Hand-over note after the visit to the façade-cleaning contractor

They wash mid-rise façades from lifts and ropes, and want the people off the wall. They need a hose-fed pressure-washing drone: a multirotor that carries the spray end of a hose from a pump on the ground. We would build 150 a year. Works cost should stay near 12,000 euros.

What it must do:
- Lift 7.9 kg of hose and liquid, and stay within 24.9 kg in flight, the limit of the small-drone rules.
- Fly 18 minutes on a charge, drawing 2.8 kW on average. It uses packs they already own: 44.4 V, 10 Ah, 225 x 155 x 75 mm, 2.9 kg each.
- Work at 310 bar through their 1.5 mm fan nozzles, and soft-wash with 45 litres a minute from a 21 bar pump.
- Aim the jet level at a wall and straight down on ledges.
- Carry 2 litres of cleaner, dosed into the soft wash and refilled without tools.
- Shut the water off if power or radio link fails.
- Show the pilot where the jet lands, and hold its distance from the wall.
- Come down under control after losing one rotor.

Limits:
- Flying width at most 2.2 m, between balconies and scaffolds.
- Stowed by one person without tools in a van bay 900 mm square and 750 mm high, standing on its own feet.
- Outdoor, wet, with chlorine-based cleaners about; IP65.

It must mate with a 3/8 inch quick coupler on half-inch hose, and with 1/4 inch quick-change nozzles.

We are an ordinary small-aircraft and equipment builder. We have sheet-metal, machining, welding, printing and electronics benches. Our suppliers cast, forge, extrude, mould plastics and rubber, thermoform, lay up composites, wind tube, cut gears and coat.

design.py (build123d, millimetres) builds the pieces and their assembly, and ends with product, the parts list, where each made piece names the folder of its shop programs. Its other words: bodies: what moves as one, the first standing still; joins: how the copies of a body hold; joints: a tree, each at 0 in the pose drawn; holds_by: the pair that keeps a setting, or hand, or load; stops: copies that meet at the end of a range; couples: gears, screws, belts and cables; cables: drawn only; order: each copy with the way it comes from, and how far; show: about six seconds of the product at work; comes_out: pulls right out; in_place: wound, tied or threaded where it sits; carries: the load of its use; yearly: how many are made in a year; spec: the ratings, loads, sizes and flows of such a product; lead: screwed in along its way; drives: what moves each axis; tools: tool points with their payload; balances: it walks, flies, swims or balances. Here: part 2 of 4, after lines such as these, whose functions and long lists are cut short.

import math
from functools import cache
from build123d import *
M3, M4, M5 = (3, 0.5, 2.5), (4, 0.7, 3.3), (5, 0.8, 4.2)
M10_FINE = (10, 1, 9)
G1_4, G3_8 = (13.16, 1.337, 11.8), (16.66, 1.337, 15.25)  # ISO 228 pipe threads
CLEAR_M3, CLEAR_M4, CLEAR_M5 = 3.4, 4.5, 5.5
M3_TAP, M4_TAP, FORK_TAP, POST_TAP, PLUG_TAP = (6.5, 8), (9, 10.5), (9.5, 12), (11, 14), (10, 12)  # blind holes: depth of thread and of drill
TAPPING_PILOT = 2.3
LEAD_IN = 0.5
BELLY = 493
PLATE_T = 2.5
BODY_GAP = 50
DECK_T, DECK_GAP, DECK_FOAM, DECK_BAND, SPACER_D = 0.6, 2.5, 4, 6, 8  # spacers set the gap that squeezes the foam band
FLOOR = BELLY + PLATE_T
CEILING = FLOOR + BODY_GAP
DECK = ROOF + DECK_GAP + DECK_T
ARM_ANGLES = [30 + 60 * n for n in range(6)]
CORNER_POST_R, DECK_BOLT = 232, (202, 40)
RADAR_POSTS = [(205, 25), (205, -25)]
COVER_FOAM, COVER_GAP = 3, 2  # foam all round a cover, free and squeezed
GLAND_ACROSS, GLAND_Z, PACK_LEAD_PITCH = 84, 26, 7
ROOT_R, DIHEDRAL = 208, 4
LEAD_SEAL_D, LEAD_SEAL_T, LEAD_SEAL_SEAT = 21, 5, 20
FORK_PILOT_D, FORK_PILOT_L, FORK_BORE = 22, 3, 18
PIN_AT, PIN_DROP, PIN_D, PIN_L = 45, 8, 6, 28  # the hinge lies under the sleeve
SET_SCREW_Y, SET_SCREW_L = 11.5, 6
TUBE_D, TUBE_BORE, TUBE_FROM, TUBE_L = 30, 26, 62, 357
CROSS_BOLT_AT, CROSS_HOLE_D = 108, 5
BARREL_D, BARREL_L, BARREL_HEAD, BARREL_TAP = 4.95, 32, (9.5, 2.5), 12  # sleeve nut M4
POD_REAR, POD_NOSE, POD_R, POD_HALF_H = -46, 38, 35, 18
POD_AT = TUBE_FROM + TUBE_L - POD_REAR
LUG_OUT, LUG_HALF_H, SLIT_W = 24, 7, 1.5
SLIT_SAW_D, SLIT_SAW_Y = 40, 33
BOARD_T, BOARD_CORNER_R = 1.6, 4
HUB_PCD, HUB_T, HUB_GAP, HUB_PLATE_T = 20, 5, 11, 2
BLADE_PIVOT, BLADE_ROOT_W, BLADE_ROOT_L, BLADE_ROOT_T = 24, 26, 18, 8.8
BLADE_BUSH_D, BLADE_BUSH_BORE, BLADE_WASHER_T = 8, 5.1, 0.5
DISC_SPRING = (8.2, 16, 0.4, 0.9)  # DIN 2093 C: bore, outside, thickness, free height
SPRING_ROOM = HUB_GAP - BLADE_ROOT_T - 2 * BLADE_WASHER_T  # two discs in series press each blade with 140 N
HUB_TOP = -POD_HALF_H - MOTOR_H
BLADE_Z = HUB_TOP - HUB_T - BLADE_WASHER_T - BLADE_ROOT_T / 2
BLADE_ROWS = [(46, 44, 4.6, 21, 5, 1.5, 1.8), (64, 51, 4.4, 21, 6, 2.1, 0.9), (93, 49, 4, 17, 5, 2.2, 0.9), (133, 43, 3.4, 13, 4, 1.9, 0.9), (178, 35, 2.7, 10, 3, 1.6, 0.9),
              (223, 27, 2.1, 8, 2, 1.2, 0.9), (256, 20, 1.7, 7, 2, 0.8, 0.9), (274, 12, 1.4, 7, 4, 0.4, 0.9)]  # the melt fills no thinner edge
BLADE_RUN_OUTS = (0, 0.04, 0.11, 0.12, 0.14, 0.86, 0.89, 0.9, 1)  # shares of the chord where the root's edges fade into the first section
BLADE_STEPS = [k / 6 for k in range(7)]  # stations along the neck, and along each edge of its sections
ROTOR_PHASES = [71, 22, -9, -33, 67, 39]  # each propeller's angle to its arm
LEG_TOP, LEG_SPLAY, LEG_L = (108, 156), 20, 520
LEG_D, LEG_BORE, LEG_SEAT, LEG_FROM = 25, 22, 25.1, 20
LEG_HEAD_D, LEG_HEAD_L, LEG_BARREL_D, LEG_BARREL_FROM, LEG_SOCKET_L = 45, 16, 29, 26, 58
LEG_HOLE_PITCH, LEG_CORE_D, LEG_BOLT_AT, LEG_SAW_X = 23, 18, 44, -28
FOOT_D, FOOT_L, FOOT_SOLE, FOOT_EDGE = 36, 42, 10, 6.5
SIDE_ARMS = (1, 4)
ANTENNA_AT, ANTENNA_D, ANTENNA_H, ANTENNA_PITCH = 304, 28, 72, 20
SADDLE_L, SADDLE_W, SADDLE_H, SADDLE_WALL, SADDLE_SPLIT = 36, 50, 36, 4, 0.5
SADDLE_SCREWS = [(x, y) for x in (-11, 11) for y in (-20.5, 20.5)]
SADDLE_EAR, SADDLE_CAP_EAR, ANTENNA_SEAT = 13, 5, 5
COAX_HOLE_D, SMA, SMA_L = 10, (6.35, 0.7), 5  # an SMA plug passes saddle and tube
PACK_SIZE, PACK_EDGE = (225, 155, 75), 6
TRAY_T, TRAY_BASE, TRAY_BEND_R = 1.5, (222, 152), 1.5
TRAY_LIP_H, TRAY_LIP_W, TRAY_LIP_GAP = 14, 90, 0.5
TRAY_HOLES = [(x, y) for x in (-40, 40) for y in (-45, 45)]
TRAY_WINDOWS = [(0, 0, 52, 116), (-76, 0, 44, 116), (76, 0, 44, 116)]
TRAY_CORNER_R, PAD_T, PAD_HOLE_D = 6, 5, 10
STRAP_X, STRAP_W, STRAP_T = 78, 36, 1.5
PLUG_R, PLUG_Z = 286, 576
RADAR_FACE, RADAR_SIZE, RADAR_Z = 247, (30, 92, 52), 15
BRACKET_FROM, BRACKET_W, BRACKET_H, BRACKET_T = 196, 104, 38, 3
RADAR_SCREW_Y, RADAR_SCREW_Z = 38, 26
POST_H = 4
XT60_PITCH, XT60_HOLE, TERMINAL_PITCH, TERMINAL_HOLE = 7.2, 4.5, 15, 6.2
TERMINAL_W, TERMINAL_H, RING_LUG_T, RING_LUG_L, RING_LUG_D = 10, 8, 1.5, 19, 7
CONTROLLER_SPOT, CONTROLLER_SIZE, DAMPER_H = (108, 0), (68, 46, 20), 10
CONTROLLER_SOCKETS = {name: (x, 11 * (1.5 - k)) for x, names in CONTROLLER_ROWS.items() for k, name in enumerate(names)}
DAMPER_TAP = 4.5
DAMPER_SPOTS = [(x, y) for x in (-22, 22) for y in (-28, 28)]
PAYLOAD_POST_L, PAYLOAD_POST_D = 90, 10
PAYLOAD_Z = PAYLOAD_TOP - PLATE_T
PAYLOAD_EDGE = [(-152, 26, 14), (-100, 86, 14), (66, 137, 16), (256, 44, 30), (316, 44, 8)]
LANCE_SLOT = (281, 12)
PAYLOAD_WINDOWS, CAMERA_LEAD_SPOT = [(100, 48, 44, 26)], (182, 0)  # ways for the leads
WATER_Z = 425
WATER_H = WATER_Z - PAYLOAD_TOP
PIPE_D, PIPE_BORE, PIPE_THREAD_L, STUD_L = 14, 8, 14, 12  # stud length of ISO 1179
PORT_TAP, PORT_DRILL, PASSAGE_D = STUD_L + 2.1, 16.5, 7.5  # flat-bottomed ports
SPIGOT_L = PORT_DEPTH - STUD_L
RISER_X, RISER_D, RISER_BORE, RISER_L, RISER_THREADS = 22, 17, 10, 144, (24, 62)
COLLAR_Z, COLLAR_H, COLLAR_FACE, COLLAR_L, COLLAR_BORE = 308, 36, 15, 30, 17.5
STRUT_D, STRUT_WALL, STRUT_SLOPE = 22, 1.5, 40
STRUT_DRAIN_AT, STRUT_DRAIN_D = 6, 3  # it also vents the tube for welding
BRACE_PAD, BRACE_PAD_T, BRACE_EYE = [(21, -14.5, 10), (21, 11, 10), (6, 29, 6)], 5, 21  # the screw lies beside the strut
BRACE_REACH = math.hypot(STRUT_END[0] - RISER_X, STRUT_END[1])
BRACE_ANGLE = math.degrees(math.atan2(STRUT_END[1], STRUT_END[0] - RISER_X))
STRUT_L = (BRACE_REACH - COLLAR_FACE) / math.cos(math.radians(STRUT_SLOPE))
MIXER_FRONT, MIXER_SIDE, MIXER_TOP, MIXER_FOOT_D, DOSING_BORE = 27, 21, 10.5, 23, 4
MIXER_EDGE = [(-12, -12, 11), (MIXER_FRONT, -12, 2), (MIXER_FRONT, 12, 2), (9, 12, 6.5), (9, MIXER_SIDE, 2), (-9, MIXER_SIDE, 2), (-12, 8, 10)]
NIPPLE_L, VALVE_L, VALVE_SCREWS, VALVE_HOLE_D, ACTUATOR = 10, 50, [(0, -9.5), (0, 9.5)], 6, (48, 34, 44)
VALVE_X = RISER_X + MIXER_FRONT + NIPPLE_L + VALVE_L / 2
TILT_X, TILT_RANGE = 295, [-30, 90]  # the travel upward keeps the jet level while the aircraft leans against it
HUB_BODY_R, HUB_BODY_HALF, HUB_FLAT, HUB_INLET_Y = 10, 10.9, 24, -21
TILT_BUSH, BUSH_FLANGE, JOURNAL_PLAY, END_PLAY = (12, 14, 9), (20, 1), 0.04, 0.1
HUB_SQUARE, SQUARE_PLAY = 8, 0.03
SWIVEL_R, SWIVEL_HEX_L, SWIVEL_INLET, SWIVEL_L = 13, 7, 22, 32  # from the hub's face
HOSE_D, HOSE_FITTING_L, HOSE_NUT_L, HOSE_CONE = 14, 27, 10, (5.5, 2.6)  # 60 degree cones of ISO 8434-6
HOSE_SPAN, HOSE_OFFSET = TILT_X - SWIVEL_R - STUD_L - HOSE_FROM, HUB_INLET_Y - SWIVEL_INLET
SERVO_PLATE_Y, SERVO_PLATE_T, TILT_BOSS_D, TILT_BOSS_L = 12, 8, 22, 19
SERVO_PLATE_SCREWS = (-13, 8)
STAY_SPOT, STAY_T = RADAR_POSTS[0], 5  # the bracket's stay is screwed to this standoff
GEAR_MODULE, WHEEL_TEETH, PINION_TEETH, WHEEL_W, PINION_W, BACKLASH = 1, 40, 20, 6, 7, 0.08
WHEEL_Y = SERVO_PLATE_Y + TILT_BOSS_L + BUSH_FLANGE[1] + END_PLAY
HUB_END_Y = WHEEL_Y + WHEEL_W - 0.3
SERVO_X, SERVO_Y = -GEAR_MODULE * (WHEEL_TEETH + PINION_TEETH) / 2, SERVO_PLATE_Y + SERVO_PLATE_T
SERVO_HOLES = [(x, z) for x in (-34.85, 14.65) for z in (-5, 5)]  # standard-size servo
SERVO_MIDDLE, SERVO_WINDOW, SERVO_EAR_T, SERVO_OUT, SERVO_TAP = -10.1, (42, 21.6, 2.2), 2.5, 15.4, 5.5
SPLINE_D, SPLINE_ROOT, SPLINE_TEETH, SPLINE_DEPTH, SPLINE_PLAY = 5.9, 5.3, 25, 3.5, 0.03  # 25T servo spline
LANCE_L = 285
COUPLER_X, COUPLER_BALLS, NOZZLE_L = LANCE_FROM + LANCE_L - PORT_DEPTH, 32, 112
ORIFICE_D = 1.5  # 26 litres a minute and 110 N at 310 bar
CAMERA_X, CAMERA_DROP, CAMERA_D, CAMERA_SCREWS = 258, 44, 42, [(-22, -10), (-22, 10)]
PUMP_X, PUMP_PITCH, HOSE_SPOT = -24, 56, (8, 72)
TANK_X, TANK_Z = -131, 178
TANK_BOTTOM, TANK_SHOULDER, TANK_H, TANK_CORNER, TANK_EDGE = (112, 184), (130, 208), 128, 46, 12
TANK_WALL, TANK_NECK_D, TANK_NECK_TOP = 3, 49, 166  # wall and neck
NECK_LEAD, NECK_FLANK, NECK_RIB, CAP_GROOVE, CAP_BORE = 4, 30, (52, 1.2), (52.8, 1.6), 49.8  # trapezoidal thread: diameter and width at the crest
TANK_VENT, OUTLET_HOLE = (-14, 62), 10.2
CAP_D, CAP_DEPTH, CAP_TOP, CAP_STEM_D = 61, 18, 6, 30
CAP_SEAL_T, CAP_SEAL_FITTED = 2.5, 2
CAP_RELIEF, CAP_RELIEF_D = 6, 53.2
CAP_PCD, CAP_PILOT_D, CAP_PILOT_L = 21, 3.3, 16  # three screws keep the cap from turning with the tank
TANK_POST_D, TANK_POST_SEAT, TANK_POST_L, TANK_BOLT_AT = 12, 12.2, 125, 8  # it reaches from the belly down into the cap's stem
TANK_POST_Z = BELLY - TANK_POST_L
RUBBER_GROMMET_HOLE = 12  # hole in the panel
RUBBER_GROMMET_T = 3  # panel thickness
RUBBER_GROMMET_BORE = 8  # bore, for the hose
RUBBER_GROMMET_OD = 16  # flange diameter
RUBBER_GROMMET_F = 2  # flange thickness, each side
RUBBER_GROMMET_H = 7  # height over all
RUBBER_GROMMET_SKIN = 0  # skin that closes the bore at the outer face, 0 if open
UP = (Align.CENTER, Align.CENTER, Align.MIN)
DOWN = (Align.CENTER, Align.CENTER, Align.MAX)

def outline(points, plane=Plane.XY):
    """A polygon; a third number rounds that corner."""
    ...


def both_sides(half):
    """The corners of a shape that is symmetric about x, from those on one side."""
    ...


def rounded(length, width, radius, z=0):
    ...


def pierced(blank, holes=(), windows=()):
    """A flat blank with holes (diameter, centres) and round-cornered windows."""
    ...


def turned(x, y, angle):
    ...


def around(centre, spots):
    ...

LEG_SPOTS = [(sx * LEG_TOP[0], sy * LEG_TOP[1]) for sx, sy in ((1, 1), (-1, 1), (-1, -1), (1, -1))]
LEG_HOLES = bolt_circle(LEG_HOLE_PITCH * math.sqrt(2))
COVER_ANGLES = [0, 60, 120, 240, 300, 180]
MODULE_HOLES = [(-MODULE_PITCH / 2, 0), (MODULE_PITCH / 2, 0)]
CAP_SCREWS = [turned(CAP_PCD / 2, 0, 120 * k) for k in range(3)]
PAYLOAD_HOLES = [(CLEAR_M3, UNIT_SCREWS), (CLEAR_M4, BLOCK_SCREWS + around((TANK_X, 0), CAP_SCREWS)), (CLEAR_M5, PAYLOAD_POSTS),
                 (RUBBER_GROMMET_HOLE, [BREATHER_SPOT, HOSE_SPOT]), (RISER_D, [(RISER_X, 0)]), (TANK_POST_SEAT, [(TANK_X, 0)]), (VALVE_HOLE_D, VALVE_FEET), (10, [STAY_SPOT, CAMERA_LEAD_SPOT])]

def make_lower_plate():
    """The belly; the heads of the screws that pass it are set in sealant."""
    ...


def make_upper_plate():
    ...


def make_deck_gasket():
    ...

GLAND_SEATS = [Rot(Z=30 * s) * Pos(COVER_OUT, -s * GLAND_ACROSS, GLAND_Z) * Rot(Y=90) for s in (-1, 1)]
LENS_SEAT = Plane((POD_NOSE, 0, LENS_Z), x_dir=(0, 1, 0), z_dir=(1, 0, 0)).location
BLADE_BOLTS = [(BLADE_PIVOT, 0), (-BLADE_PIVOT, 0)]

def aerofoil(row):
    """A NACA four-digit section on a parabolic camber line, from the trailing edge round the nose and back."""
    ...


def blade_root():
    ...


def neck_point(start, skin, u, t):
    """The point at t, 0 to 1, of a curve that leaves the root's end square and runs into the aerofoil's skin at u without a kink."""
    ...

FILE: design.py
def neck_section(root_end, skin, t):
    """A section between the root's end (t = 0) and the first aerofoil (t = 1), with an edge for each of the root's."""
    first, edges = skin.edges().sort_by(Axis.X)[0], root_end.edges().sort_by(Axis.Y)[2:]
    low, parting, high = map(Vector, root_end.vertices().sort_by(Axis.Y)[:3].sort_by(Axis.Z))
    marks = sorted({(1 + side * share ** 0.5) / 2 for share in BLADE_RUN_OUTS for side in (-1, 1)})
    corner, sides = low, []
    for u0, u1 in zip(marks, marks[1:]):
        edge, *edges = ShapeList(edges).sort_by_distance(corner)
        starts = edge.positions(BLADE_STEPS)[::1 if edge @ 0 == corner else -1]
        points = [neck_point(start, skin, u0 + (u1 - u0) * step, t) for start, step in zip(starts, BLADE_STEPS)]
        sides.append(Edge.make_spline(points, parameters=list(range(len(points)))) if t < 1 else first.trim(points[0], points[-1]))
        corner = starts[-1]
    land = [neck_point(low, skin, 0, t), (neck_point(parting, skin, 0, t) + neck_point(parting, skin, 1, t)) / 2, neck_point(high, skin, 1, t)]
    return Face(Wire(sides + Wire.make_polygon(land, close=False).edges()))


@cache
def make_blade_ccw():
    root = blade_root()
    with BuildPart() as blade:
        loft([aerofoil(row) for row in BLADE_ROWS])
        root_end, skin = root.faces().sort_by(Axis.X)[-1], blade.faces().sort_by(SortBy.AREA)[-1]
        loft([root_end, *[neck_section(root_end, skin, t) for t in BLADE_STEPS[1:]]])  # the neck: the web runs on into the aerofoil and the rims fade out
        add(root)
        Hole(BLADE_BUSH_D / 2 + 0.1)
    return blade.part


@cache
def make_blade_cw():
    with BuildPart() as part:
        add(mirror(make_blade_ccw(), Plane.XZ, mode=Mode.PRIVATE))
    return part.part


# ======== Legs
def leg_socket_profile():
    head, barrel = LEG_HEAD_D / 2, LEG_BARREL_D / 2
    return [(barrel - LEAD_IN, -LEG_SOCKET_L), (barrel, LEAD_IN - LEG_SOCKET_L), (barrel, -LEG_BARREL_FROM), (head, -LEG_HEAD_L - 4), (head, 9)]


@cache
def make_leg_socket():
    seat = LEG_SEAT / 2
    with BuildPart() as socket:
        revolve(outline(leg_socket_profile() + [(LEG_CORE_D / 2, 9), (LEG_CORE_D / 2, -LEG_FROM), (seat, -LEG_FROM),
                                                (seat, LEAD_IN - LEG_SOCKET_L), (seat + LEAD_IN, -LEG_SOCKET_L)], Plane.XZ), Axis.Z)
        split(bisect_by=Plane(Rot(Y=LEG_SPLAY)), keep=Keep.BOTTOM)
        with Locations(Rot(Y=LEG_SPLAY)):
            with Locations(*LEG_HOLES):
                Hole(M4[0] / 2, M4_TAP[0])
                Hole(M4[2] / 2, M4_TAP[1])
        with Locations(Pos(0, 0, -LEG_BOLT_AT) * Rot(X=90)):
            Hole(CLEAR_M4 / 2)
        with BuildSketch(Plane.XZ):  # the cross bolt draws this slit shut, so a leg is changed from outside
            with Locations((LEG_SAW_X, -LEG_BOLT_AT - LEG_SOCKET_L / 2)):
                SlotCenterToCenter(LEG_SOCKET_L, SLIT_SAW_D, rotation=90)
        extrude(amount=SLIT_W / 2, both=True, mode=Mode.SUBTRACT)
    return socket.part


@cache
def make_leg_tube():
    with BuildPart() as tube:
        Cylinder(LEG_D / 2, LEG_L - FOOT_SOLE - LEG_FROM, align=DOWN)
        Hole(LEG_BORE / 2)
        with Locations(Pos(0, 0, LEG_FROM - LEG_BOLT_AT) * Rot(X=90)):
            Hole(CLEAR_M4 / 2)
    return tube.part


@cache
def make_foot():
    r = FOOT_D / 2
    with BuildPart() as foot:  # the hole in the sole drains the leg
        revolve(outline([(2, 0), (r, 0, FOOT_EDGE), (r, 16, 3), (r - 1, 19, 3), (r - 1.5, FOOT_L, 2.5), (LEG_D / 2, FOOT_L), (LEG_D / 2 - 0.2, FOOT_SOLE), (2.2, FOOT_SOLE)], Plane.XZ), Axis.Z)
    return foot.part


# ======== Antenna posts
@cache
def make_antenna_saddle():
    with BuildPart() as saddle:
        extrude(rounded(SADDLE_L, SADDLE_W, 5, SADDLE_SPLIT), SADDLE_EAR - SADDLE_SPLIT)
        loft([rounded(SADDLE_L, SADDLE_W, 5, SADDLE_EAR), rounded(33, 36, 12, 23), rounded(ANTENNA_D + 1, ANTENNA_D + 1, ANTENNA_D / 2, SADDLE_H)])
        Cylinder(TUBE_D / 2, SADDLE_W, rotation=(0, 90, 0), mode=Mode.SUBTRACT)
        Hole(COAX_HOLE_D / 2)
        with Locations(*SADDLE_SCREWS):
            Hole(TAPPING_PILOT / 2, SADDLE_EAR - 2)
        with GridLocations(ANTENNA_PITCH, 0, 2, 1):
            Hole(CLEAR_M3 / 2)
            Hole(3.2, SADDLE_H - ANTENNA_SEAT)
    return saddle.part


@cache
def make_saddle_cap():
    with BuildPart() as cap:
        Cylinder(TUBE_D / 2 + SADDLE_WALL, SADDLE_L, rotation=(0, 90, 0))
        extrude(rounded(SADDLE_L, SADDLE_W, 5), -SADDLE_CAP_EAR)
        split(bisect_by=Plane.XY.offset(-SADDLE_SPLIT), keep=Keep.BOTTOM)
        Cylinder(TUBE_D / 2, SADDLE_W, rotation=(0, 90, 0), mode=Mode.SUBTRACT)
        with Locations(*[(x, y, -SADDLE_CAP_EAR) for x, y in SADDLE_SCREWS]):
            Hole(CLEAR_M3 / 2)
            Cylinder(3.2, TUBE_D, align=DOWN, mode=Mode.SUBTRACT)
    return cap.part


@cache
def make_gnss_antenna():
    with BuildPart() as antenna:
        Cone(ANTENNA_D / 2 + 0.5, ANTENNA_D / 2 - 1, ANTENNA_H, align=UP)
        fillet(antenna.edges().sort_by(Axis.Z)[-1], 3)
        with GridLocations(ANTENNA_PITCH, 0, 2, 1):
            Hole(M3[0] / 2, 7)
        Cylinder(SMA[0] / 2, SMA_L + 1, align=DOWN)
    return antenna.part


@cache
def make_antenna_plug():
    with BuildPart() as plug:  # SMA
        extrude(hexagon(8), -8)
        Cylinder(2.2, 15, align=DOWN)
        Hole(SMA[0] / 2, SMA_L)
    return plug.part


# ======== Batteries and radar
def tray_floor(hole_d):
    return pierced(rounded(*TRAY_BASE, TRAY_CORNER_R), [(hole_d, TRAY_HOLES)], TRAY_WINDOWS)


@cache
def make_battery_tray():
    outer = TRAY_BEND_R + TRAY_T
    with BuildPart() as tray:
        extrude(tray_floor(CLEAR_M4), TRAY_T)
        for k in range(4):  # a lip on each side locates the pack
            edge = TRAY_BASE[k % 2] / 2
            face = PACK_SIZE[k % 2] / 2 + TRAY_LIP_GAP
            lip = [(edge, 0), (face + TRAY_T, 0, outer), (face + TRAY_T, TRAY_LIP_H), (face, TRAY_LIP_H), (face, TRAY_T, TRAY_BEND_R), (edge, TRAY_T)]
            extrude(outline(lip, Plane.XZ.rotated((0, 0, 90 * k))), TRAY_LIP_W / 2, both=True)
    return tray.part


@cache
def make_battery_pad():
    with BuildPart() as pad:
        extrude(tray_floor(PAD_HOLE_D), PAD_T)
    return pad.part


@cache
def make_battery():
    length, width, height = PACK_SIZE
    with BuildPart() as pack:
        Box(*PACK_SIZE, align=UP)
        fillet(pack.edges(), PACK_EDGE)
        with Locations((0, 0, height)):  # ribbed lid
            with GridLocations(0, 16, 1, 7):
                Box(104, 5, 3, mode=Mode.SUBTRACT)
        with Locations((0, 0, height / 2 + 3)):  # side panels
            with GridLocations(0, width, 1, 2):
                Box(104, 3, 44, mode=Mode.SUBTRACT)
        with BuildSketch(Plane.YZ.offset(-length / 2)):  # grip and charge gauge
            with Locations((0, 54)):
                SlotOverall(84, 16)
            with Locations((0, 30)):
                with GridLocations(10, 0, 5, 1):
                    Circle(2)
        extrude(amount=8, mode=Mode.SUBTRACT)
    return pack.part


@cache
def make_battery_strap():
    half, top = PACK_SIZE[1] / 2, TRAY_T + PAD_T + PACK_SIZE[2]
    def loop(t):
        return outline([(-half - t, -t, 1 + t), (half + t, -t, 1 + t), (half + t, top + t, PACK_EDGE + t), (-half - t, top + t, PACK_EDGE + t)], Plane.YZ)
    with BuildPart() as strap:
        extrude(loop(STRAP_T), STRAP_W / 2, both=True)
        extrude(loop(0), STRAP_W / 2, both=True, mode=Mode.SUBTRACT)
        extrude(rounded(STRAP_W + 6, 30, 4, top + 0.5), 5)  # cam buckle
    return strap.part


@cache
def make_radar_bracket():
    depth = RADAR_FACE - BRACKET_FROM
    with BuildPart() as bracket:  # a hood that is open at the back; its face is at x = 0
        extrude(outline([(-depth, 0), (0, 0), (0, BRACKET_H, 3), (-28, BRACKET_H, 2), (-28, BRACKET_H - BRACKET_T - 1), (-depth, 6)], Plane.XZ), BRACKET_W / 2, both=True)
        with Locations((-BRACKET_T, 0, BRACKET_T)):
            Box(depth, BRACKET_W - 2 * BRACKET_T, BRACKET_H - 2 * BRACKET_T, align=(Align.MAX, Align.CENTER, Align.MIN), mode=Mode.SUBTRACT)
        with Locations(*around((-RADAR_FACE, 0), RADAR_POSTS)):
            Hole(CLEAR_M4 / 2, BRACKET_T)
        with Locations((CORNER_POST_R - RADAR_FACE, 0)):  # room for the head of the deck's screw
            Hole(4.5, BRACKET_T)
        with Locations(*[Pos(0, s * RADAR_SCREW_Y, RADAR_SCREW_Z) * Rot(Y=90) for s in (-1, 1)]):
            Hole(CLEAR_M4 / 2, BRACKET_T)
    return bracket.part


@cache
def make_radar():
    depth, width, height = RADAR_SIZE
    with BuildPart() as radar:
        extrude(Plane.YZ * rounded(width, height, 7), depth)
        chamfer(radar.edges().group_by(Axis.X)[-1], 3)
        with Locations(*[Pos(0, s * RADAR_SCREW_Y, RADAR_SCREW_Z - RADAR_Z) * Rot(Y=90) for s in (-1, 1)]):
            Hole(M4[0] / 2, 9)
    return radar.part


# ======== Spray payload
def payload_outline():
    slot_end, slot_half = LANCE_SLOT
    return outline(both_sides(PAYLOAD_EDGE + [(PAYLOAD_EDGE[-1][0], slot_half, 2), (slot_end, slot_half, 3.5)])[::-1])


@cache
def make_payload_plate():
    with BuildPart() as plate:
        extrude(pierced(payload_outline(), PAYLOAD_HOLES, PAYLOAD_WINDOWS), PLATE_T, dir=(0, 0, 1))
    return plate.part


@cache
def make_payload_post():
    with BuildPart() as post:
        Cylinder(PAYLOAD_POST_D / 2, PAYLOAD_POST_L, align=UP)
        with Locations((0, 0, 0), (0, 0, PAYLOAD_POST_L)):
            Hole(M5[0] / 2, POST_TAP[0])
            Hole(M5[2] / 2, POST_TAP[1])
    return post.part


@cache
def make_tank_post():
    with BuildPart() as post:  # it takes the tank's weight and swing off the payload plate
        Cylinder(TANK_POST_D / 2, TANK_POST_L, align=UP)
        chamfer(post.edges().sort_by(Axis.Z)[0], 2 * LEAD_IN)
        with Locations((0, 0, TANK_POST_L)):
            Hole(M5[0] / 2, POST_TAP[0])
            Hole(M5[2] / 2, POST_TAP[1])
        with Locations(Pos(0, 0, TANK_BOLT_AT) * Rot(X=90)):
            Hole(CLEAR_M4 / 2)
    return post.part


@cache
def make_brace_strut():
    with BuildPart() as strut:  # mitred to the collar's side at x = 0, and to the pad's underside at the far end
        with BuildSketch(Plane.YZ.offset(-STRUT_D)):
            Circle(STRUT_D / 2)
            Circle(STRUT_D / 2 - STRUT_WALL, mode=Mode.SUBTRACT)
        extrude(amount=STRUT_L + 2 * STRUT_D)
        split(bisect_by=Plane(Rot(Y=90 + STRUT_SLOPE)), keep=Keep.TOP)
        split(bisect_by=Plane(Pos(STRUT_L, 0, 0) * Rot(Y=STRUT_SLOPE)), keep=Keep.BOTTOM)
        with Locations((STRUT_DRAIN_AT, 0, -STRUT_D / 2)):
            Hole(STRUT_DRAIN_D / 2, 2 * STRUT_WALL)
    return strut.part


@cache
def make_brace_pad():
    with BuildPart() as pad:
        extrude(outline(BRACE_PAD + [(-x, y, r) for x, y, r in reversed(BRACE_PAD)]), BRACE_PAD_T)
        with Locations((0, BRACE_EYE)):
            Hole(CLEAR_M5 / 2)
    return pad.part


def collar_outline():
    """A wedge whose two long sides face the struts."""
    nx, ny = turned(1, 0, BRACE_ANGLE)
    return outline(both_sides([(x, (COLLAR_FACE - nx * x) / ny, 2) for x in (COLLAR_L - 11.5, -11.5)]))


@cache
def make_brace_collar():
    with BuildPart() as collar:
        extrude(collar_outline(), COLLAR_H / 2, both=True)
        Hole(COLLAR_BORE / 2)
    return collar.part


def pipe_end(d, thread, thread_l):
    """A tube end, as distance from the end and radius: a spigot that is tightened on its copper ring, and the thread."""
    r, spigot, end = thread[0] / 2, thread[2] / 2 - 0.2, SPIGOT_L + thread_l
    return [(0, spigot), (SPIGOT_L - 0.5, spigot), (SPIGOT_L + 0.5, r), (end + 2, r), (end + 3, d / 2)]


def pipe(length, d=PIPE_D, bore=PIPE_BORE, thread=G1_4, ends=(PIPE_THREAD_L, PIPE_THREAD_L)):
    far = [(length - x, r) for x, r in reversed(pipe_end(d, thread, ends[1]))]
    with BuildPart() as tube:  # hard-drawn seamless tube
        revolve(outline([(0, bore / 2), *pipe_end(d, thread, ends[0]), *far, (length, bore / 2)]), Axis.X)
    return tube.part


@cache
def make_riser():
    return pipe(RISER_L, RISER_D, RISER_BORE, G3_8, RISER_THREADS)


@cache
def make_lance():
    return pipe(LANCE_L)


def port(thread):
    """The room of a flat-bottomed pipe port, down from its face."""
    with BuildPart() as room:
        Cylinder(thread[0] / 2, PORT_TAP, align=DOWN)
        Cylinder(thread[2] / 2, PORT_DRILL, align=DOWN)
    return room.part


@cache
def make_mixing_block():
    with BuildPart() as block:  # the origin is where the three passages meet
        extrude(outline(MIXER_EDGE), MIXER_TOP, both=True)
        Cylinder(MIXER_FOOT_D / 2, WATER_H, align=DOWN)
        with Locations(Pos(MIXER_FRONT, 0, 0) * Rot(Y=90)):  # ISO 1179-1 port
            add(port(G1_4), mode=Mode.SUBTRACT)
            Hole(PASSAGE_D / 2, MIXER_FRONT)
        with Locations(Pos(0, MIXER_SIDE, 0) * Rot(X=-90)):  # ISO 9974-1 port for the cleaner's check valve
            Hole(M10_FINE[0] / 2, PLUG_TAP[0])
            Hole(M10_FINE[2] / 2, PLUG_TAP[1])
            Hole(DOSING_BORE / 2, MIXER_SIDE)
        with Locations(Pos(0, 0, -WATER_H) * Rot(X=180)):
            add(port(G3_8), mode=Mode.SUBTRACT)
            Hole(PIPE_BORE / 2, WATER_H + PIPE_BORE / 2)
    return block.part


def spline_outline(play=0):
    return [turned((SPLINE_ROOT if k % 2 else SPLINE_D) / 2 + play, 0, 180 * k / SPLINE_TEETH) for k in range(2 * SPLINE_TEETH)]


def journal_profile():
    """Radius and y, from the boss to the wheel's end."""
    journal = (TILT_BUSH[0] - JOURNAL_PLAY) / 2
    return [(journal, HUB_BODY_HALF), (journal, HUB_END_Y - 2 * LEAD_IN), (journal - 2 * LEAD_IN, HUB_END_Y)]


def hub_square():
    return Plane.ZX.offset(WHEEL_Y) * rounded(HUB_SQUARE - SQUARE_PLAY, HUB_SQUARE - SQUARE_PLAY, LEAD_IN)


def lance_boss():
    with BuildSketch(Plane.XZ) as sketch:
        Circle(HUB_BODY_R)
        Rectangle(HUB_FLAT, 2 * HUB_BODY_R, align=(Align.MIN, Align.CENTER))
        fillet(sketch.vertices().group_by(Axis.X)[-1], 2)
    return sketch.sketch


@cache
def make_lance_hub():
    with BuildPart() as hub:  # the swivel hangs on one end, the wheel sits on the other
        revolve(outline([(0, HUB_INLET_Y), (HUB_BODY_R, HUB_INLET_Y), (HUB_BODY_R, HUB_BODY_HALF), *journal_profile(), (0, HUB_END_Y)]), Axis.Y)
        with BuildPart(mode=Mode.SUBTRACT):
            extrude(Plane.ZX.offset(WHEEL_Y) * rounded(2 * HUB_BODY_R, 2 * HUB_BODY_R, LEAD_IN), WHEEL_W)
            extrude(hub_square(), WHEEL_W, mode=Mode.SUBTRACT)
        extrude(lance_boss(), HUB_BODY_HALF, both=True)
        with Locations(Pos(0, HUB_INLET_Y, 0) * Rot(X=90)):  # ISO 1179-1 port
            add(port(G1_4), mode=Mode.SUBTRACT)
            Hole(PIPE_BORE / 2, PIPE_BORE / 2 - HUB_INLET_Y)
        with Locations(Pos(HUB_FLAT, 0, 0) * Rot(Y=90)):
            add(port(G1_4), mode=Mode.SUBTRACT)
            Hole(PASSAGE_D / 2, HUB_FLAT)
        with Locations(Pos(0, HUB_END_Y, 0) * Rot(X=-90)):
            Hole(M4[0] / 2, M4_TAP[0])
            Hole(M4[2] / 2, M4_TAP[1])
    return hub.part


def gear_outline(teeth):
    """Involute teeth of 20 degrees, the first on the x axis."""
    pitch, pressure = GEAR_MODULE * teeth / 2, math.radians(20)
    base, root, tip = pitch * math.cos(pressure), pitch - 1.25 * GEAR_MODULE, pitch + GEAR_MODULE

    def half_angle(r):
        roll = math.acos(min(1, base / r))
        return math.degrees((math.pi * GEAR_MODULE / 2 - BACKLASH) / (2 * pitch) + math.tan(pressure) - pressure - math.tan(roll) + roll)

    with BuildSketch() as sketch:
        with BuildLine():
            for k in range(teeth):
                rising, falling, following = ([turned(r, 0, 360 * n / teeth + side * half_angle(r)) for r in (root, pitch, tip)] for n, side in ((k, -1), (k, 1), (k + 1, -1)))
                ThreePointArc(*rising)
                Line(rising[-1], falling[-1])
                ThreePointArc(*falling)
                Line(falling[0], following[0])
        make_face()
    return sketch.sketch


@cache
def make_tilt_wheel():
    with BuildPart() as wheel:
        extrude(gear_outline(WHEEL_TEETH), WHEEL_W, dir=(0, 0, 1))
        Box(HUB_SQUARE, HUB_SQUARE, WHEEL_W, align=UP, mode=Mode.SUBTRACT)
    return wheel.part


STAY_X, STAY_Z = STAY_SPOT[0] - TILT_X, BELLY - WATER_Z


def servo_bracket_outline():
    """A foot on the payload plate, a frame round the servo, and a stay up to the belly."""
    return outline([(-19, -WATER_H), (14, -WATER_H), (14, 15.5, 13), (-54, 15.5, 8), (STAY_X + 15, STAY_Z, 2), (STAY_X - 6, STAY_Z), (STAY_X - 6, STAY_Z - STAY_T),
                    (STAY_X + 7, STAY_Z - STAY_T, 3.2), (-70, 12, 8), (-70, -15.5, 4), (-19, -15.5, 3.2)], Plane.XZ)


def servo_window():
    return Plane.XZ * Pos(SERVO_X + SERVO_MIDDLE, 0) * rounded(*SERVO_WINDOW)


@cache
def make_servo_bracket():
    with BuildPart() as bracket:  # one bore holds both bushes; the stay leads the jet's reaction into the body
        extrude(servo_bracket_outline(), TILT_BOSS_L, dir=(0, 1, 0))
        with BuildSketch(Plane.XZ.offset(-SERVO_PLATE_T)):
            with Locations((0, STAY_Z - 2 * STAY_T)):
                Rectangle(-3 * STAY_X, 2 * STAY_Z, align=(Align.CENTER, Align.MAX))
            Circle(TILT_BOSS_D / 2, mode=Mode.SUBTRACT)
        extrude(amount=-TILT_BOSS_L, mode=Mode.SUBTRACT)
        extrude(servo_window(), SERVO_PLATE_T, dir=(0, 1, 0), mode=Mode.SUBTRACT)
        with Locations(Plane.XZ, Plane.ZX.offset(TILT_BOSS_L)):
            CounterSinkHole(TILT_BUSH[1] / 2, TILT_BUSH[1] / 2 + LEAD_IN, TILT_BOSS_L, 90)
        with Locations(Plane.XZ):
            with Locations(*around((SERVO_X, 0), SERVO_HOLES)):
                Hole(M3[0] / 2)
        with Locations(*[(x, SERVO_PLATE_T / 2, -WATER_H) for x in SERVO_PLATE_SCREWS]):
            Hole(M4[0] / 2, M4_TAP[0])
            Hole(M4[2] / 2, M4_TAP[1])
        with Locations((STAY_X, STAY_SPOT[1] - SERVO_PLATE_Y, STAY_Z)):
            Hole(CLEAR_M4 / 2, STAY_T)
    return bracket.part


def neck_thread(crest, start, turns):
    """The turns of a rib or groove, from a height upward."""
    tip, root = crest[0] / 2, TANK_NECK_D / 2 - 0.3
    narrow, wide = crest[1] / 2, crest[1] / 2 + (tip - root) * math.tan(math.radians(NECK_FLANK / 2))
    with BuildPart() as turn:
        with BuildLine() as path:
            Helix(NECK_LEAD, NECK_LEAD, root)
        sweep(outline([(root, -wide), (tip, -narrow), (tip, narrow), (root, wide)], Plane.XZ), path.line, is_frenet=True)
    return [Pos(0, 0, start + k * NECK_LEAD) * turn.part for k in range(turns)]


def tank_body(inset=0):
    """The tank's outside, or its room when inset by the wall."""
    with BuildPart() as body:
        loft([rounded(length - 2 * inset, width - 2 * inset, TANK_CORNER - inset, z) for (length, width), z in ((TANK_BOTTOM, inset), (TANK_SHOULDER, TANK_H - inset))], ruled=True)
        fillet(body.edges().group_by(Axis.Z)[0] + body.edges().group_by(Axis.Z)[-1], TANK_EDGE - inset)
        neck = TANK_NECK_D / 2 - inset
        revolve(outline([(0, TANK_H - 10), (neck + 18, TANK_H - 10), (neck, TANK_H + 8 - inset * 0.4, 8 + inset), (neck, TANK_NECK_TOP), (0, TANK_NECK_TOP)], Plane.XZ), Axis.Z)
    return body.part


def tank_outside():
    with BuildPart() as outside:
        add(tank_body())
        add(neck_thread(NECK_RIB, TANK_NECK_TOP - 3 * NECK_LEAD, 2))
    return outside.part

@cache
def make_tank():
    with BuildPart() as tank:
        add(tank_outside())
        add(tank_body(TANK_WALL), mode=Mode.SUBTRACT)
        Hole(OUTLET_HOLE / 2, 2 * TANK_WALL)
        with Locations((*TANK_VENT, TANK_H)):
            Hole(RUBBER_GROMMET_HOLE / 2, 2 * TANK_WALL)
    return tank.part


CAP_Z = TANK_Z + TANK_NECK_TOP + CAP_SEAL_FITTED
CAP_STEM_H = PAYLOAD_Z - CAP_Z
CAP_SEAT_L, CAP_BOLT_Z = PAYLOAD_Z - TANK_POST_Z + 1.5, TANK_POST_Z + TANK_BOLT_AT - CAP_Z


def cap_profile():
    r, stem = CAP_D / 2, CAP_STEM_D / 2
    return [(stem, CAP_STEM_H), (stem, CAP_TOP + 5), (stem + 5, CAP_TOP), (r - 3, CAP_TOP), (r, CAP_TOP - 3), (r, -CAP_DEPTH)]


@cache
def make_tank_cap():
    bore, relief = CAP_BORE / 2, CAP_RELIEF_D / 2
    with BuildPart() as cap:  # the tank hangs in its thread, and its stem hangs from the payload plate
        revolve(outline([(0, CAP_STEM_H), *cap_profile(), (relief, -CAP_DEPTH), (bore, relief - bore - CAP_DEPTH),
                         (bore, bore - relief - CAP_RELIEF), (relief, -CAP_RELIEF), (relief, 0), (0, 0)], Plane.XZ), Axis.Z)
        for turn in neck_thread(CAP_GROOVE, -CAP_SEAL_FITTED - 5 * NECK_LEAD, 5):
            add(turn, mode=Mode.SUBTRACT)
        with Locations(*[(x, y, CAP_STEM_H) for x, y in CAP_SCREWS]):
            Hole(CAP_PILOT_D / 2, CAP_PILOT_L)
        with Locations((0, 0, CAP_STEM_H)):
            Hole(TANK_POST_SEAT / 2, CAP_SEAT_L)
        with Locations(Pos(0, 0, CAP_BOLT_Z) * Rot(X=90)):
            Hole(CLEAR_M4 / 2)
    return cap.part


@cache
def make_cap_seal():
    return make_ring(TANK_NECK_D - 9, CAP_RELIEF_D - 0.4, CAP_SEAL_T)  # it springs into the thread's relief


# ======== Bought parts
@cache
def make_ring(bore, outside, height):
    """A washer, spacer, bush or bearing ring."""
    with BuildPart() as ring:
        Cylinder(outside / 2, height, align=UP)
        Hole(bore / 2)
    return ring.part


def hexagon(across_flats, z=0):
    with BuildSketch(Plane.XY.offset(z)) as sketch:
        RegularPolygon(across_flats / 2, 6, major_radius=False)
    return sketch.sketch


def shank(d, length):
    return [(d / 2, 0), (d / 2, 0.12 * d - length), (0.38 * d, -length), (0, -length)]


@cache
def make_cap_screw(d, length):
    head, key = {3: (5.5, 2.5), 4: (7, 3)}[d]
    with BuildPart() as screw:  # ISO 4762
        revolve(outline([(0, d), (head / 2 - 0.3, d), (head / 2, d - 0.3), (head / 2, 0), *shank(d, length)], Plane.XZ), Axis.Z)
        extrude(hexagon(key, d), -0.55 * d, mode=Mode.SUBTRACT)
    return screw.part


@cache
def make_button_screw(d, length):
    head, high, key = 1.9 * d, 0.55 * d, {3: 2, 4: 2.5, 5: 3}[d]
    with BuildPart() as screw:  # ISO 7380
        revolve(outline([(0, high), (0.42 * d, high), (0.8 * d, 0.55 * high), (head / 2, 0.15 * high), (head / 2, 0), *shank(d, length)], Plane.XZ), Axis.Z)
        extrude(hexagon(key, high), -0.6 * high, mode=Mode.SUBTRACT)
    return screw.part


@cache
def make_tapping_screw(d, length):
    head, high = {2.9: (5.5, 2.4), 4.2: (8, 3.5)}[d]
    with BuildPart() as screw:  # pan head
        revolve(outline([(0, high), (head / 3, high), (head / 2, 0.58 * high), (head / 2, 0), (d / 2, 0), (d / 2, 0.8 * d - length), (d / 10, -length), (0, -length)], Plane.XZ), Axis.Z)
        with Locations(Pos(0, 0, high), Pos(0, 0, high) * Rot(Z=90)):
            Box(d, d / 4, high, mode=Mode.SUBTRACT)
    return screw.part


@cache
def make_set_screw():
    with BuildPart() as screw:  # ISO 4026
        revolve(outline([(0, 0), *shank(M3[0], SET_SCREW_L)], Plane.XZ), Axis.Z)
        extrude(hexagon(1.5), -2.3, mode=Mode.SUBTRACT)
    return screw.part


@cache
def make_lock_nut(d):
    flats, steel, high = {3: (5.5, 2.4, 4), 4: (7, 3.2, 5)}[d]
    with BuildPart() as nut:  # ISO 10511
        extrude(hexagon(flats), steel)
        Cylinder(flats * 0.46, high, align=UP)
        Hole(d / 2)
    return nut.part


@cache
def make_sleeve_nut():
    head, high = BARREL_HEAD
    with BuildPart() as nut:  # the leads slide on its smooth barrel
        revolve(outline([(0, high), (head / 2 - 1, high), (head / 2, high - 0.5), (head / 2, 0), (BARREL_D / 2, 0), (BARREL_D / 2, -BARREL_L), (0, -BARREL_L)], Plane.XZ), Axis.Z)
        extrude(hexagon(2.5, high), -high, mode=Mode.SUBTRACT)
        with Locations((0, 0, -BARREL_L)):
            Hole(M4[0] / 2, BARREL_TAP)
    return nut.part


@cache
def make_thin_nut(d, flats, high):
    with BuildPart() as nut:
        extrude(hexagon(flats), high)
        Hole(d / 2)
    return nut.part


@cache
def make_standoff(d, flats, length, stud=0):
    with BuildPart() as standoff:
        extrude(hexagon(flats), length)
        with Locations(*[(0, 0, z) for z in ([length] if stud else [0, length])]):
            Hole(d / 2, 12)
        if stud:
            Cylinder(d / 2, stud, align=DOWN)
    return standoff.part


@cache
def make_hinge_pin():
    with BuildPart() as pin:  # ISO 8734, ground to h6
        Cylinder(PIN_D / 2, PIN_L, align=UP)
        chamfer(pin.edges().filter_by(GeomType.CIRCLE), 0.6)
    return pin.part


@cache
def make_disc_spring():
    bore, outside, t, free = DISC_SPRING
    with BuildPart() as disc:
        revolve(outline([(outside / 2, 0), (outside / 2, t), (bore / 2, free), (bore / 2, free - t)], Plane.XZ), Axis.Z)
    return disc.part


@cache
def make_o_ring(bore, cord):
    with BuildPart() as ring:
        Torus((bore + cord) / 2, cord / 2)
    return ring.part


def make_rubber_grommet_grommet():
    with BuildPart() as grommet:
        with Locations((0, 0, RUBBER_GROMMET_F / 2), (0, 0, -RUBBER_GROMMET_T - RUBBER_GROMMET_F / 2)):
            Cylinder(RUBBER_GROMMET_OD / 2, RUBBER_GROMMET_F)
        fillet(grommet.edges(), 0.4 * RUBBER_GROMMET_F)
        with Locations((0, 0, -RUBBER_GROMMET_T / 2)):
            Cylinder(RUBBER_GROMMET_HOLE / 2, RUBBER_GROMMET_T)  # the groove that the panel sits in
        with Locations((0, 0, RUBBER_GROMMET_F - RUBBER_GROMMET_SKIN)):
            Cylinder(RUBBER_GROMMET_BORE / 2, RUBBER_GROMMET_H - RUBBER_GROMMET_SKIN, align=(Align.CENTER, Align.CENTER, Align.MAX), mode=Mode.SUBTRACT)
        rims = grommet.edges().filter_by(GeomType.CIRCLE).filter_by(lambda e: abs(e.radius - RUBBER_GROMMET_BORE / 2) < 0.01).sort_by(Axis.Z)
        fillet(rims[:1] if RUBBER_GROMMET_SKIN else rims, 0.2 * RUBBER_GROMMET_F)
    return grommet.part


@cache
def make_module(size, fins=0, tapped=True):
    """A cased or potted electronic unit."""
    length, width, height = size
    with BuildPart() as module:
        extrude(rounded(length, width, 3), height)
        if fins:
            with Locations((0, 0, height)):
                with GridLocations(0, width / (fins + 1), 1, fins):
                    Box(length - 10, 2.5, 6, mode=Mode.SUBTRACT)
        if tapped:
            with Locations(*MODULE_HOLES):
                Hole(M3[0] / 2, 6.5)
    return module.part


@cache
def make_flight_controller():
    length, width, height = CONTROLLER_SIZE
    with BuildPart() as controller:  # carrier with its sockets, and the sensor cube on it
        extrude(pierced(rounded(length, width + 20, 5), [(CLEAR_M3, DAMPER_SPOTS)]), 3)
        extrude(rounded(length, width, 3), height - 6)
        extrude(rounded(30, 30, 3), height + 4)
        with Locations(*[(x, y, height - 6) for x, y in CONTROLLER_SOCKETS.values()]):
            Box(4.5, 9.5, 4, mode=Mode.SUBTRACT)
        with Locations(*[Pos(0, s * width / 2, height - 11) * Rot(X=90) for s in (-1, 1)]):
            Hole(2, 3)
    return controller.part


@cache
def make_damper():
    with BuildPart() as damper:
        Cylinder(4, DAMPER_H, align=UP)
        with Locations((0, 0, 0), (0, 0, DAMPER_H)):
            Hole(M3[0] / 2, DAMPER_TAP)
    return damper.part


XT60, AS150 = (8.2, 15.6, 16), (18, 30, 22)  # thickness, width, length of a half


def keyed(size, inset=0, z=0):
    x, y = size[0] / 2 - inset, size[1] / 2 - inset
    return outline([(x, y), (-x, y), (-x, x / 2 - y), (-x / 2, -y), (x / 2, -y), (x, x / 2 - y)], Plane.XY.offset(z))  # minus lies on the bevelled side


@cache
def make_power_socket(size):
    with BuildPart() as socket:
        extrude(keyed(size), size[2])
        extrude(keyed(size, 1, size[2]), -7, mode=Mode.SUBTRACT)
    return socket.part


@cache
def make_power_plug(size):
    with BuildPart() as plug:
        extrude(keyed(size), size[2] * 2 / 3)
        extrude(keyed(size, 1), -7)
    return plug.part


@cache
def make_terminal():
    with BuildPart() as terminal:
        extrude(rounded(TERMINAL_W, TERMINAL_W, 1), TERMINAL_H)
        Cylinder(TERMINAL_HOLE / 2 - 0.1, BOARD_T + 1, align=DOWN)
        with Locations((0, 0, TERMINAL_H)):
            Hole(M5[0] / 2, TERMINAL_H - 0.5)
    return terminal.part


@cache
def make_ring_lug():
    with BuildPart() as lug:
        extrude(Pos(-2, 0) * rounded(TERMINAL_W + 4, TERMINAL_W, 4), RING_LUG_T)
        with Locations(Pos(-RING_LUG_L, 0, RING_LUG_D / 2 + 0.2) * Rot(Y=90)):
            Cylinder(RING_LUG_D / 2, RING_LUG_L - 7, align=UP)
            Hole(2.25, RING_LUG_L - 9)
        Hole(2.65)
    return lug.part


@cache
def make_panel_part(head_d, head_h, thread_d, thread_l):
    """A stub aerial, push button or vent, which stands on its own seal with its thread through the panel."""
    with BuildPart() as part:
        Cylinder(head_d / 2, head_h, align=UP)
        fillet(part.edges().sort_by(Axis.Z)[-1], 2)
        Cylinder(thread_d / 2, thread_l, align=DOWN)
    return part.part


@cache
def make_cable_gland(size, lead_d, leads=1):
    d, thread_l, flats, high = size
    with BuildPart() as gland:  # on its sealing ring
        add(make_panel_part(flats - 1, high, d, thread_l))
        extrude(hexagon(flats, 1), high / 5)
        extrude(hexagon(flats, 0.4 * high), high / 3)
        with GridLocations(PACK_LEAD_PITCH, 0, leads, 1):
            Hole(lead_d / 2 + 0.1)
    return gland.part


@cache
def make_payload_socket():
    with BuildPart() as socket:
        revolve(outline([(0, 12), (10, 12), (10, 0), (13, 0), (13, -3), (9, -3), (9, -12), (0, -12)], Plane.XZ), Axis.Z)
    return socket.part


@cache
def make_payload_plug():
    with BuildPart() as plug:
        revolve(outline([(0, -12), (9, -12), (9, -4), (12, -4), (12, -18), (9, -20), (8, -32), (0, -32)], Plane.XZ), Axis.Z)
    return plug.part


def hose_tail(z):
    """The profile of two barbs for a hose of 4 mm bore."""
    return [(2, z), (2, z + 3), (2.4, z + 3), (2, z + 6.5), (2.4, z + 6.5), (1.9, z + 10), (0, z + 10)]


STUD_M10 = [(0, -8), (M10_FINE[0] / 2, -8), (M10_FINE[0] / 2, 0)]  # ISO 9974 stud end


@cache
def make_check_valve():
    with BuildPart() as valve:  # cleaner is dosed in soft washing, to 21 bar; a higher line pressure holds it shut
        extrude(hexagon(14), 18)
        revolve(outline(STUD_M10 + [(4, 18), (4, 20), (0, 20)], Plane.XZ), Axis.Z)
        extrude(hexagon(10, 20), 8)  # the tube's union nut
        Hole(1.25)
    return valve.part


@cache
def make_tank_outlet():
    with BuildPart() as outlet:  # nipple, hexagon, bulkhead thread and strainer
        extrude(hexagon(14), 3)
        revolve(outline(STUD_M10 + [(3.5, 3), (3.5, 11), (0, 11)], Plane.XZ), Axis.Z)
        Cylinder(4, 14, align=DOWN)
        Hole(1.25)
    return outlet.part


@cache
def make_hose_coupler():
    with BuildPart() as coupler:  # latches on a nipple of the tank
        revolve(outline([(0, 11), (3.5, 11), (3.5, 3), (5.5, 3), (5.5, 14, 1), *hose_tail(14)], Plane.XZ), Axis.Z)
        Hole(1.25)
    return coupler.part


@cache
def make_breather_nipple():
    with BuildPart() as nipple:  # its barb catches under the tank's grommet
        revolve(outline([(0, -11), (3.6, -11), (4.6, -RUBBER_GROMMET_H), (4, -RUBBER_GROMMET_H), (4, 0), (6, 0), (6, 3), (3.5, 3), (3.5, 11), (0, 11)], Plane.XZ), Axis.Z)
        Hole(1.25)
    return nipple.part


@cache
def make_inlet_plug():
    with BuildPart() as plug:  # 3/8 inch pressure-washer quick-coupler plug, G3/8 female
        extrude(hexagon(22), -20)
        revolve(outline([(0, -18), (7.2, -18), (7.2, -23), (6, -24), (6, -26.5), (7.2, -27.5), (7.2, -37), (6.4, -38), (0, -38)], Plane.XZ), Axis.Z)
        add(port(G3_8), mode=Mode.SUBTRACT)
        Hole(4.5)
    return plug.part


def hose_stud(start):
    """The profile of a G1/4 stud with a 60 degree inner cone, from a place along x."""
    end, (mouth, depth) = start + STUD_L, HOSE_CONE
    return [(start - 4, PIPE_BORE / 2), (start - 4, G1_4[0] / 2), (end, G1_4[0] / 2), (end, mouth), (end - depth, PIPE_BORE / 2)]


@cache
def make_double_nipple():
    with BuildPart() as nipple:  # its lock nut sets the valve upright
        with Locations((0, 0, -STUD_L)):
            Cylinder(G1_4[0] / 2, NIPPLE_L + 2 * STUD_L, align=UP)
        extrude(hexagon(19), NIPPLE_L / 2)
        extrude(Rot(Z=30) * hexagon(19, NIPPLE_L / 2), NIPPLE_L / 2)
        Hole(PASSAGE_D / 2)
    return nipple.part


@cache
def make_valve_body():
    with BuildPart() as valve:  # on a foot, with its actuator on top
        extrude(Plane.YZ * hexagon(22), VALVE_L / 2, both=True)
        extrude(rounded(14, 28, 3), -WATER_H)
        Cylinder(8, 18, align=UP)
        extrude(rounded(*ACTUATOR[:2], 6, 18), ACTUATOR[2])
        revolve(outline(hose_stud(VALVE_L / 2)), Axis.X)
        Sphere(7.5, mode=Mode.SUBTRACT)
        Cylinder(3.05, 30, align=UP, mode=Mode.SUBTRACT)
        with Locations(Rot(Y=-90) * Pos(0, 0, VALVE_L / 2)):
            Hole(G1_4[0] / 2, PORT_TAP)
            Hole(PIPE_BORE / 2, VALVE_L)
        with Locations(*[(x, y, -WATER_H) for x, y in VALVE_SCREWS]):
            Hole(M4[0] / 2, M4_TAP[1])
    return valve.part


@cache
def make_water_hose():
    (mouth, depth), stud = HOSE_CONE, G1_4[0] / 2
    with BuildPart() as fitting:  # swivel nut, cone and crimped ferrule
        extrude(Plane.YZ * hexagon(19, -HOSE_NUT_L), HOSE_NUT_L + 4)
        revolve(outline([(4, 0), (4, 6), (5, 6), (5, 9), (HOSE_FITTING_L, 9), (HOSE_FITTING_L, 0)]), Axis.X)
        revolve(outline([(-HOSE_NUT_L, 0), (-HOSE_NUT_L, stud), (2, stud), (2, mouth), (0, mouth), (-depth, PIPE_BORE / 2),
                         (HOSE_FITTING_L, PIPE_BORE / 2), (HOSE_FITTING_L, 0)]), Axis.X, mode=Mode.SUBTRACT)
    with BuildPart() as hose:  # its two bends, of radius 63, take up what the line's length strays
        with BuildLine() as path:
            first = TangentArc((HOSE_FITTING_L, 0), (HOSE_SPAN / 2, HOSE_OFFSET / 2), tangent=(1, 0))
            TangentArc(first @ 1, (HOSE_SPAN - HOSE_FITTING_L, HOSE_OFFSET), tangent=first % 1)
        with BuildSketch(Plane.YZ.offset(HOSE_FITTING_L)):
            Circle(HOSE_D / 2)
            Circle(PIPE_BORE / 2, mode=Mode.SUBTRACT)
        sweep(path=path.line)
        with Locations(Pos(), Pos(HOSE_SPAN, HOSE_OFFSET, 0) * Rot(Z=180)):
            add(fitting.part)
    return hose.part


@cache
def make_swivel_spindle():
    with BuildPart() as spindle:
        Cylinder(G1_4[0] / 2, STUD_L, align=DOWN)
        extrude(hexagon(19), SWIVEL_HEX_L)
        Cylinder(6, SWIVEL_INLET - 6, align=UP)
        Hole(PASSAGE_D / 2)
    return spindle.part


@cache
def make_swivel_body():
    with BuildPart() as body:  # it rides on its spindle, and the hose keeps it from turning
        revolve(outline([(0, SWIVEL_HEX_L + 0.1), (SWIVEL_R, SWIVEL_HEX_L + 0.1, 1), (SWIVEL_R, SWIVEL_L, 2), (0, SWIVEL_L)], Plane.XZ), Axis.Z)
        revolve(outline(hose_stud(SWIVEL_R), Plane.XY.offset(SWIVEL_INLET)), Axis((0, 0, SWIVEL_INLET), (1, 0, 0)))
        Hole(6.03, SWIVEL_INLET - 5.9)
        Hole(4.5, SWIVEL_INLET + 5)
        with Locations(Pos(SWIVEL_R, 0, SWIVEL_INLET) * Rot(Y=90)):
            Hole(PIPE_BORE / 2, SWIVEL_R)
    return body.part


@cache
def make_tilt_bush():
    (bore, outside, length), (flange, thick) = TILT_BUSH, BUSH_FLANGE
    with BuildPart() as bush:
        Cylinder(flange / 2, thick, align=UP)
        Cylinder(outside / 2, length - thick, align=DOWN)
        Hole(bore / 2)
    return bush.part


@cache
def make_tilt_pinion():
    with BuildPart() as pinion:
        extrude(Rot(Z=180 / PINION_TEETH) * gear_outline(PINION_TEETH), PINION_W, dir=(0, 0, 1))
        extrude(outline(spline_outline(SPLINE_PLAY)), SPLINE_DEPTH, dir=(0, 0, 1), mode=Mode.SUBTRACT)
        Hole(CLEAR_M3 / 2)
    return pinion.part


@cache
def make_lance_buffer():
    with BuildPart() as buffer:  # on the end of the plate's slot; an unpowered lance comes to rest on it, clear of the camera
        face = TILT_X - HUB_BODY_R - LANCE_SLOT[0]
        extrude(outline([(-6, -2.5), (face, -2.5), (face, PLATE_T + 3), (-6, PLATE_T + 3), (-6, PLATE_T), (0, PLATE_T), (0, 0), (-6, 0)], Plane.XZ), 8, both=True)
    return buffer.part


@cache
def make_valve_ball():
    with BuildPart() as ball:
        Sphere(7.45)
        Cylinder(3, 29.9, align=UP)
        Cylinder(PIPE_BORE / 2, 20, rotation=(0, 90, 0), mode=Mode.SUBTRACT)
    return ball.part


@cache
def make_servo_case():
    with BuildPart() as case:  # the ears' underside is at z = 0, the output on the z axis
        with Locations((SERVO_MIDDLE, 0, -26.7)):
            Box(40.4, 20, 36.7, align=UP)
        fillet(case.edges().filter_by(Axis.Z), 1)
        extrude(pierced(Pos(SERVO_MIDDLE, 0) * rounded(56, 20, 1.6), [(CLEAR_M3, SERVO_HOLES)]), SERVO_EAR_T)
        Cylinder(6.5, 11.6, align=UP)
        with Locations((0, 0, 11.6)):
            Hole(SPLINE_D / 2 + 0.1, 6)
    return case.part


@cache
def make_servo_output():
    with BuildPart() as output:
        with Locations((0, 0, 5.7)):
            Cylinder(SPLINE_D / 2, 6.1, align=UP)
        extrude(outline(spline_outline(), Plane.XY.offset(11.8)), SERVO_OUT - 11.8)
        with Locations((0, 0, SERVO_OUT)):
            Hole(M3[0] / 2, SERVO_TAP)
    return output.part


@cache
def make_nozzle_coupler():
    with BuildPart() as coupler:  # 1/4 inch pressure-washer quick coupler, G1/4 female
        revolve(outline([(0, 0), (0, 8.5), (16, 8.5), (16, 10), (17, 11), (35, 11), (36, 10), (36, 8), (40, 8), (40, 0)]), Axis.X)
        extrude(Plane.YZ * hexagon(19), 12)
        add(Rot(Y=-90) * port(G1_4), mode=Mode.SUBTRACT)
        with Locations(Rot(Y=90)):
            Hole(PIPE_BORE / 2)
            with Locations((0, 0, 40)):
                Hole(5.9, 18)
        with Locations(Pos(COUPLER_BALLS, 0, 0) * Rot(Y=90)):  # six balls lock in the plug's groove
            with PolarLocations(6.4, 6):
                Sphere(1.5)
    return coupler.part


@cache
def make_nozzle():
    with BuildPart() as nozzle:  # 1/4 inch plug, barrel and guarded tip; soft washing at 45 litres a minute takes the one of 6 mm
        revolve(outline([(22, 3.5), (22, 5.9), (COUPLER_BALLS - 1.45, 5.9), (COUPLER_BALLS - 1.45, 4.9), (COUPLER_BALLS + 1.45, 4.9),
                         (COUPLER_BALLS + 1.45, 5.9), (41, 5.9), (44, 9), (94, 9), (95, 10), (NOZZLE_L - 2, 10), (NOZZLE_L, 8.5), (NOZZLE_L, 7.5),
                         (NOZZLE_L - 5, 7.5), (NOZZLE_L - 5, ORIFICE_D / 2), (NOZZLE_L - 8, ORIFICE_D / 2), (NOZZLE_L - 14, 7), (49, 7), (45, 3.5)]), Axis.X)
        extrude(outline([(NOZZLE_L - 6.5, 0), (NOZZLE_L - 5, 1), (NOZZLE_L - 5, -1)], Plane.XZ), 4, both=True, mode=Mode.SUBTRACT)  # the notch spreads the fan
    return nozzle.part


@cache
def make_dosing_pump():
    with BuildPart() as pump:  # flange, motor and head with two union nuts
        extrude(rounded(34, PUMP_PITCH + 12, 6), -6)
        with Locations((0, 8, -20)):
            Cylinder(14.5, 44, rotation=(90, 0, 0))
        with Locations((0, -14, -4)):
            Box(34, 20, 40, align=DOWN)
        for x in (-9, 9):
            extrude(Pos(x, -14) * hexagon(10, -44), -10)
        with GridLocations(0, PUMP_PITCH, 1, 2):
            Hole(M3[0] / 2, 6)
    return pump.part


@cache
def make_camera_yoke():
    with BuildPart() as yoke:
        extrude(Pos(-9, 0) * rounded(44, 62, 14), -18)
        fillet(yoke.edges().group_by(Axis.Z)[0], 4)
        for side in (-1, 1):
            with BuildSketch(Plane.XZ.offset(side * 20)):
                with Locations((0, -CAMERA_DROP / 2 - 8)):
                    SlotCenterToCenter(CAMERA_DROP - 16, 20, rotation=90)
            extrude(amount=3.8, both=True)
        with Locations(Pos(0, 0, -CAMERA_DROP) * Rot(X=90)):
            Hole(3.05, 21)
        with Locations(*CAMERA_SCREWS):
            Hole(M3[0] / 2, 7)
    return yoke.part


@cache
def make_camera_head():
    with BuildPart() as head:
        Sphere(CAMERA_D / 2, rotation=(90, 0, 0))
        Box(CAMERA_D, 32, CAMERA_D + 2, mode=Mode.INTERSECT)
        Cylinder(3, 41, rotation=(90, 0, 0))
        Cylinder(8, CAMERA_D / 2 + 0.5, rotation=(0, 90, 0), align=UP)
    return head.part


# ======== Places
FLIP, TO_Y = Rot(X=180), Rot(X=-90)  # each turns a part's z axis: down, to +y


def each(parents, *places):
    return [parent * place for parent in parents for place in places]


def level(spots, z, turn=Rot()):
    return [Pos(x, y, z) * turn for x, y in spots]


ROOTS = [Rot(Z=a) * Pos(ROOT_R, 0, FLOOR + BODY_GAP / 2) for a in ARM_ANGLES]
ARMS = each(ROOTS, Rot(Y=-DIHEDRAL))
PINS = each(ARMS, Pos(PIN_AT, 0, -PIN_DROP) * TO_Y)
TUBES = each(ARMS, Pos(TUBE_FROM, 0, 0))
CROSS_BOLTS = each(ARMS, Pos(CROSS_BOLT_AT, 0, 0) * TO_Y)
PODS = each(ARMS, Pos(POD_AT, 0, 0))
MOTORS = each(PODS, Pos(0, 0, -POD_HALF_H))
LENSES = each(PODS, LENS_SEAT * Pos(0, 0, BOARD_T))
ROTORS = [pod * Rot(Z=phase) for pod, phase in zip(PODS, ROTOR_PHASES)]
BELLS = each(ROTORS, Pos(0, 0, -POD_HALF_H))
BLADE_SEATS = [Rot(Z=a) * Pos(BLADE_PIVOT, 0, BLADE_Z) for a in (0, 180)]
HUB_UNDER = HUB_TOP - HUB_T - HUB_GAP - HUB_PLATE_T
SPRING_SEATS = each(ROTORS, *level(BLADE_BOLTS, HUB_UNDER + HUB_PLATE_T + SPRING_ROOM / 2))
SADDLES = [ARMS[n] * Pos(ANTENNA_AT, 0, 0) for n in SIDE_ARMS]
LEGS = [Pos(x, y, BELLY) * Rot(Z=45 + 90 * k) * Rot(Y=-LEG_SPLAY) for k, (x, y) in enumerate(LEG_SPOTS)]
LEG_BOLTS = each(LEGS, Pos(0, 0, -LEG_BOLT_AT) * TO_Y)
COVERS = [Pos(0, 0, FLOOR + COVER_GAP) * Rot(Z=a) for a in COVER_ANGLES]
GLANDS = each(COVERS[-1:], *GLAND_SEATS)
LEAD_SEALS = each(ARMS, Pos(-FORK_PILOT_L - LEAD_SEAL_T, 0, 0) * Rot(Y=90))
BOARD_TOP = FLOOR + POST_H + BOARD_T
PACK_PLUGS = [Rot(Z=150 * s) * Pos(PLUG_R, 0, PLUG_Z) * Rot(X=90 * s) for s in (1, -1)]
BRACES = [Pos(RISER_X, 0, PAYLOAD_Z - BRACE_PAD_T) * Rot(Z=s * BRACE_ANGLE) * Pos(BRACE_REACH, 0, 0) for s in (1, -1)]
TILT = Pos(TILT_X, 0, WATER_Z)
SERVO = TILT * Pos(SERVO_X, SERVO_Y, 0) * TO_Y
PINION = SERVO * Pos(0, 0, SERVO_OUT - SPLINE_DEPTH)
WHEEL = TILT * Pos(0, WHEEL_Y, 0) * TO_Y
SWIVEL = TILT * Pos(0, HUB_INLET_Y, 0) * Rot(X=90) * Rot(Z=180)
VALVE = Pos(VALVE_X, 0, WATER_Z)
TANK_BOLT = Pos(TANK_X, 0, TANK_POST_Z + TANK_BOLT_AT) * TO_Y
LARGE_WASHER = (4.3, 12, 1)  # ISO 7093
TANK = Pos(TANK_X, 0, TANK_Z)
BREATHER = TANK * Pos(*TANK_VENT, TANK_H + RUBBER_GROMMET_F)
CAMERA = Pos(CAMERA_X, 0, PAYLOAD_Z - CAMERA_DROP)
COMPASS_SIZE = (36, 36, 14)

if __name__ == "__main__":
    assembly = Compound(children=[
        Pos(0, 0, BELLY) * make_lower_plate(),  # Lower plate-1
        Pos(0, 0, CEILING) * make_upper_plate(),  # Upper plate-1
        Pos(0, 0, DECK - DECK_T / 4 - DECK_FOAM) * make_deck_gasket(),  # Deck gasket-1
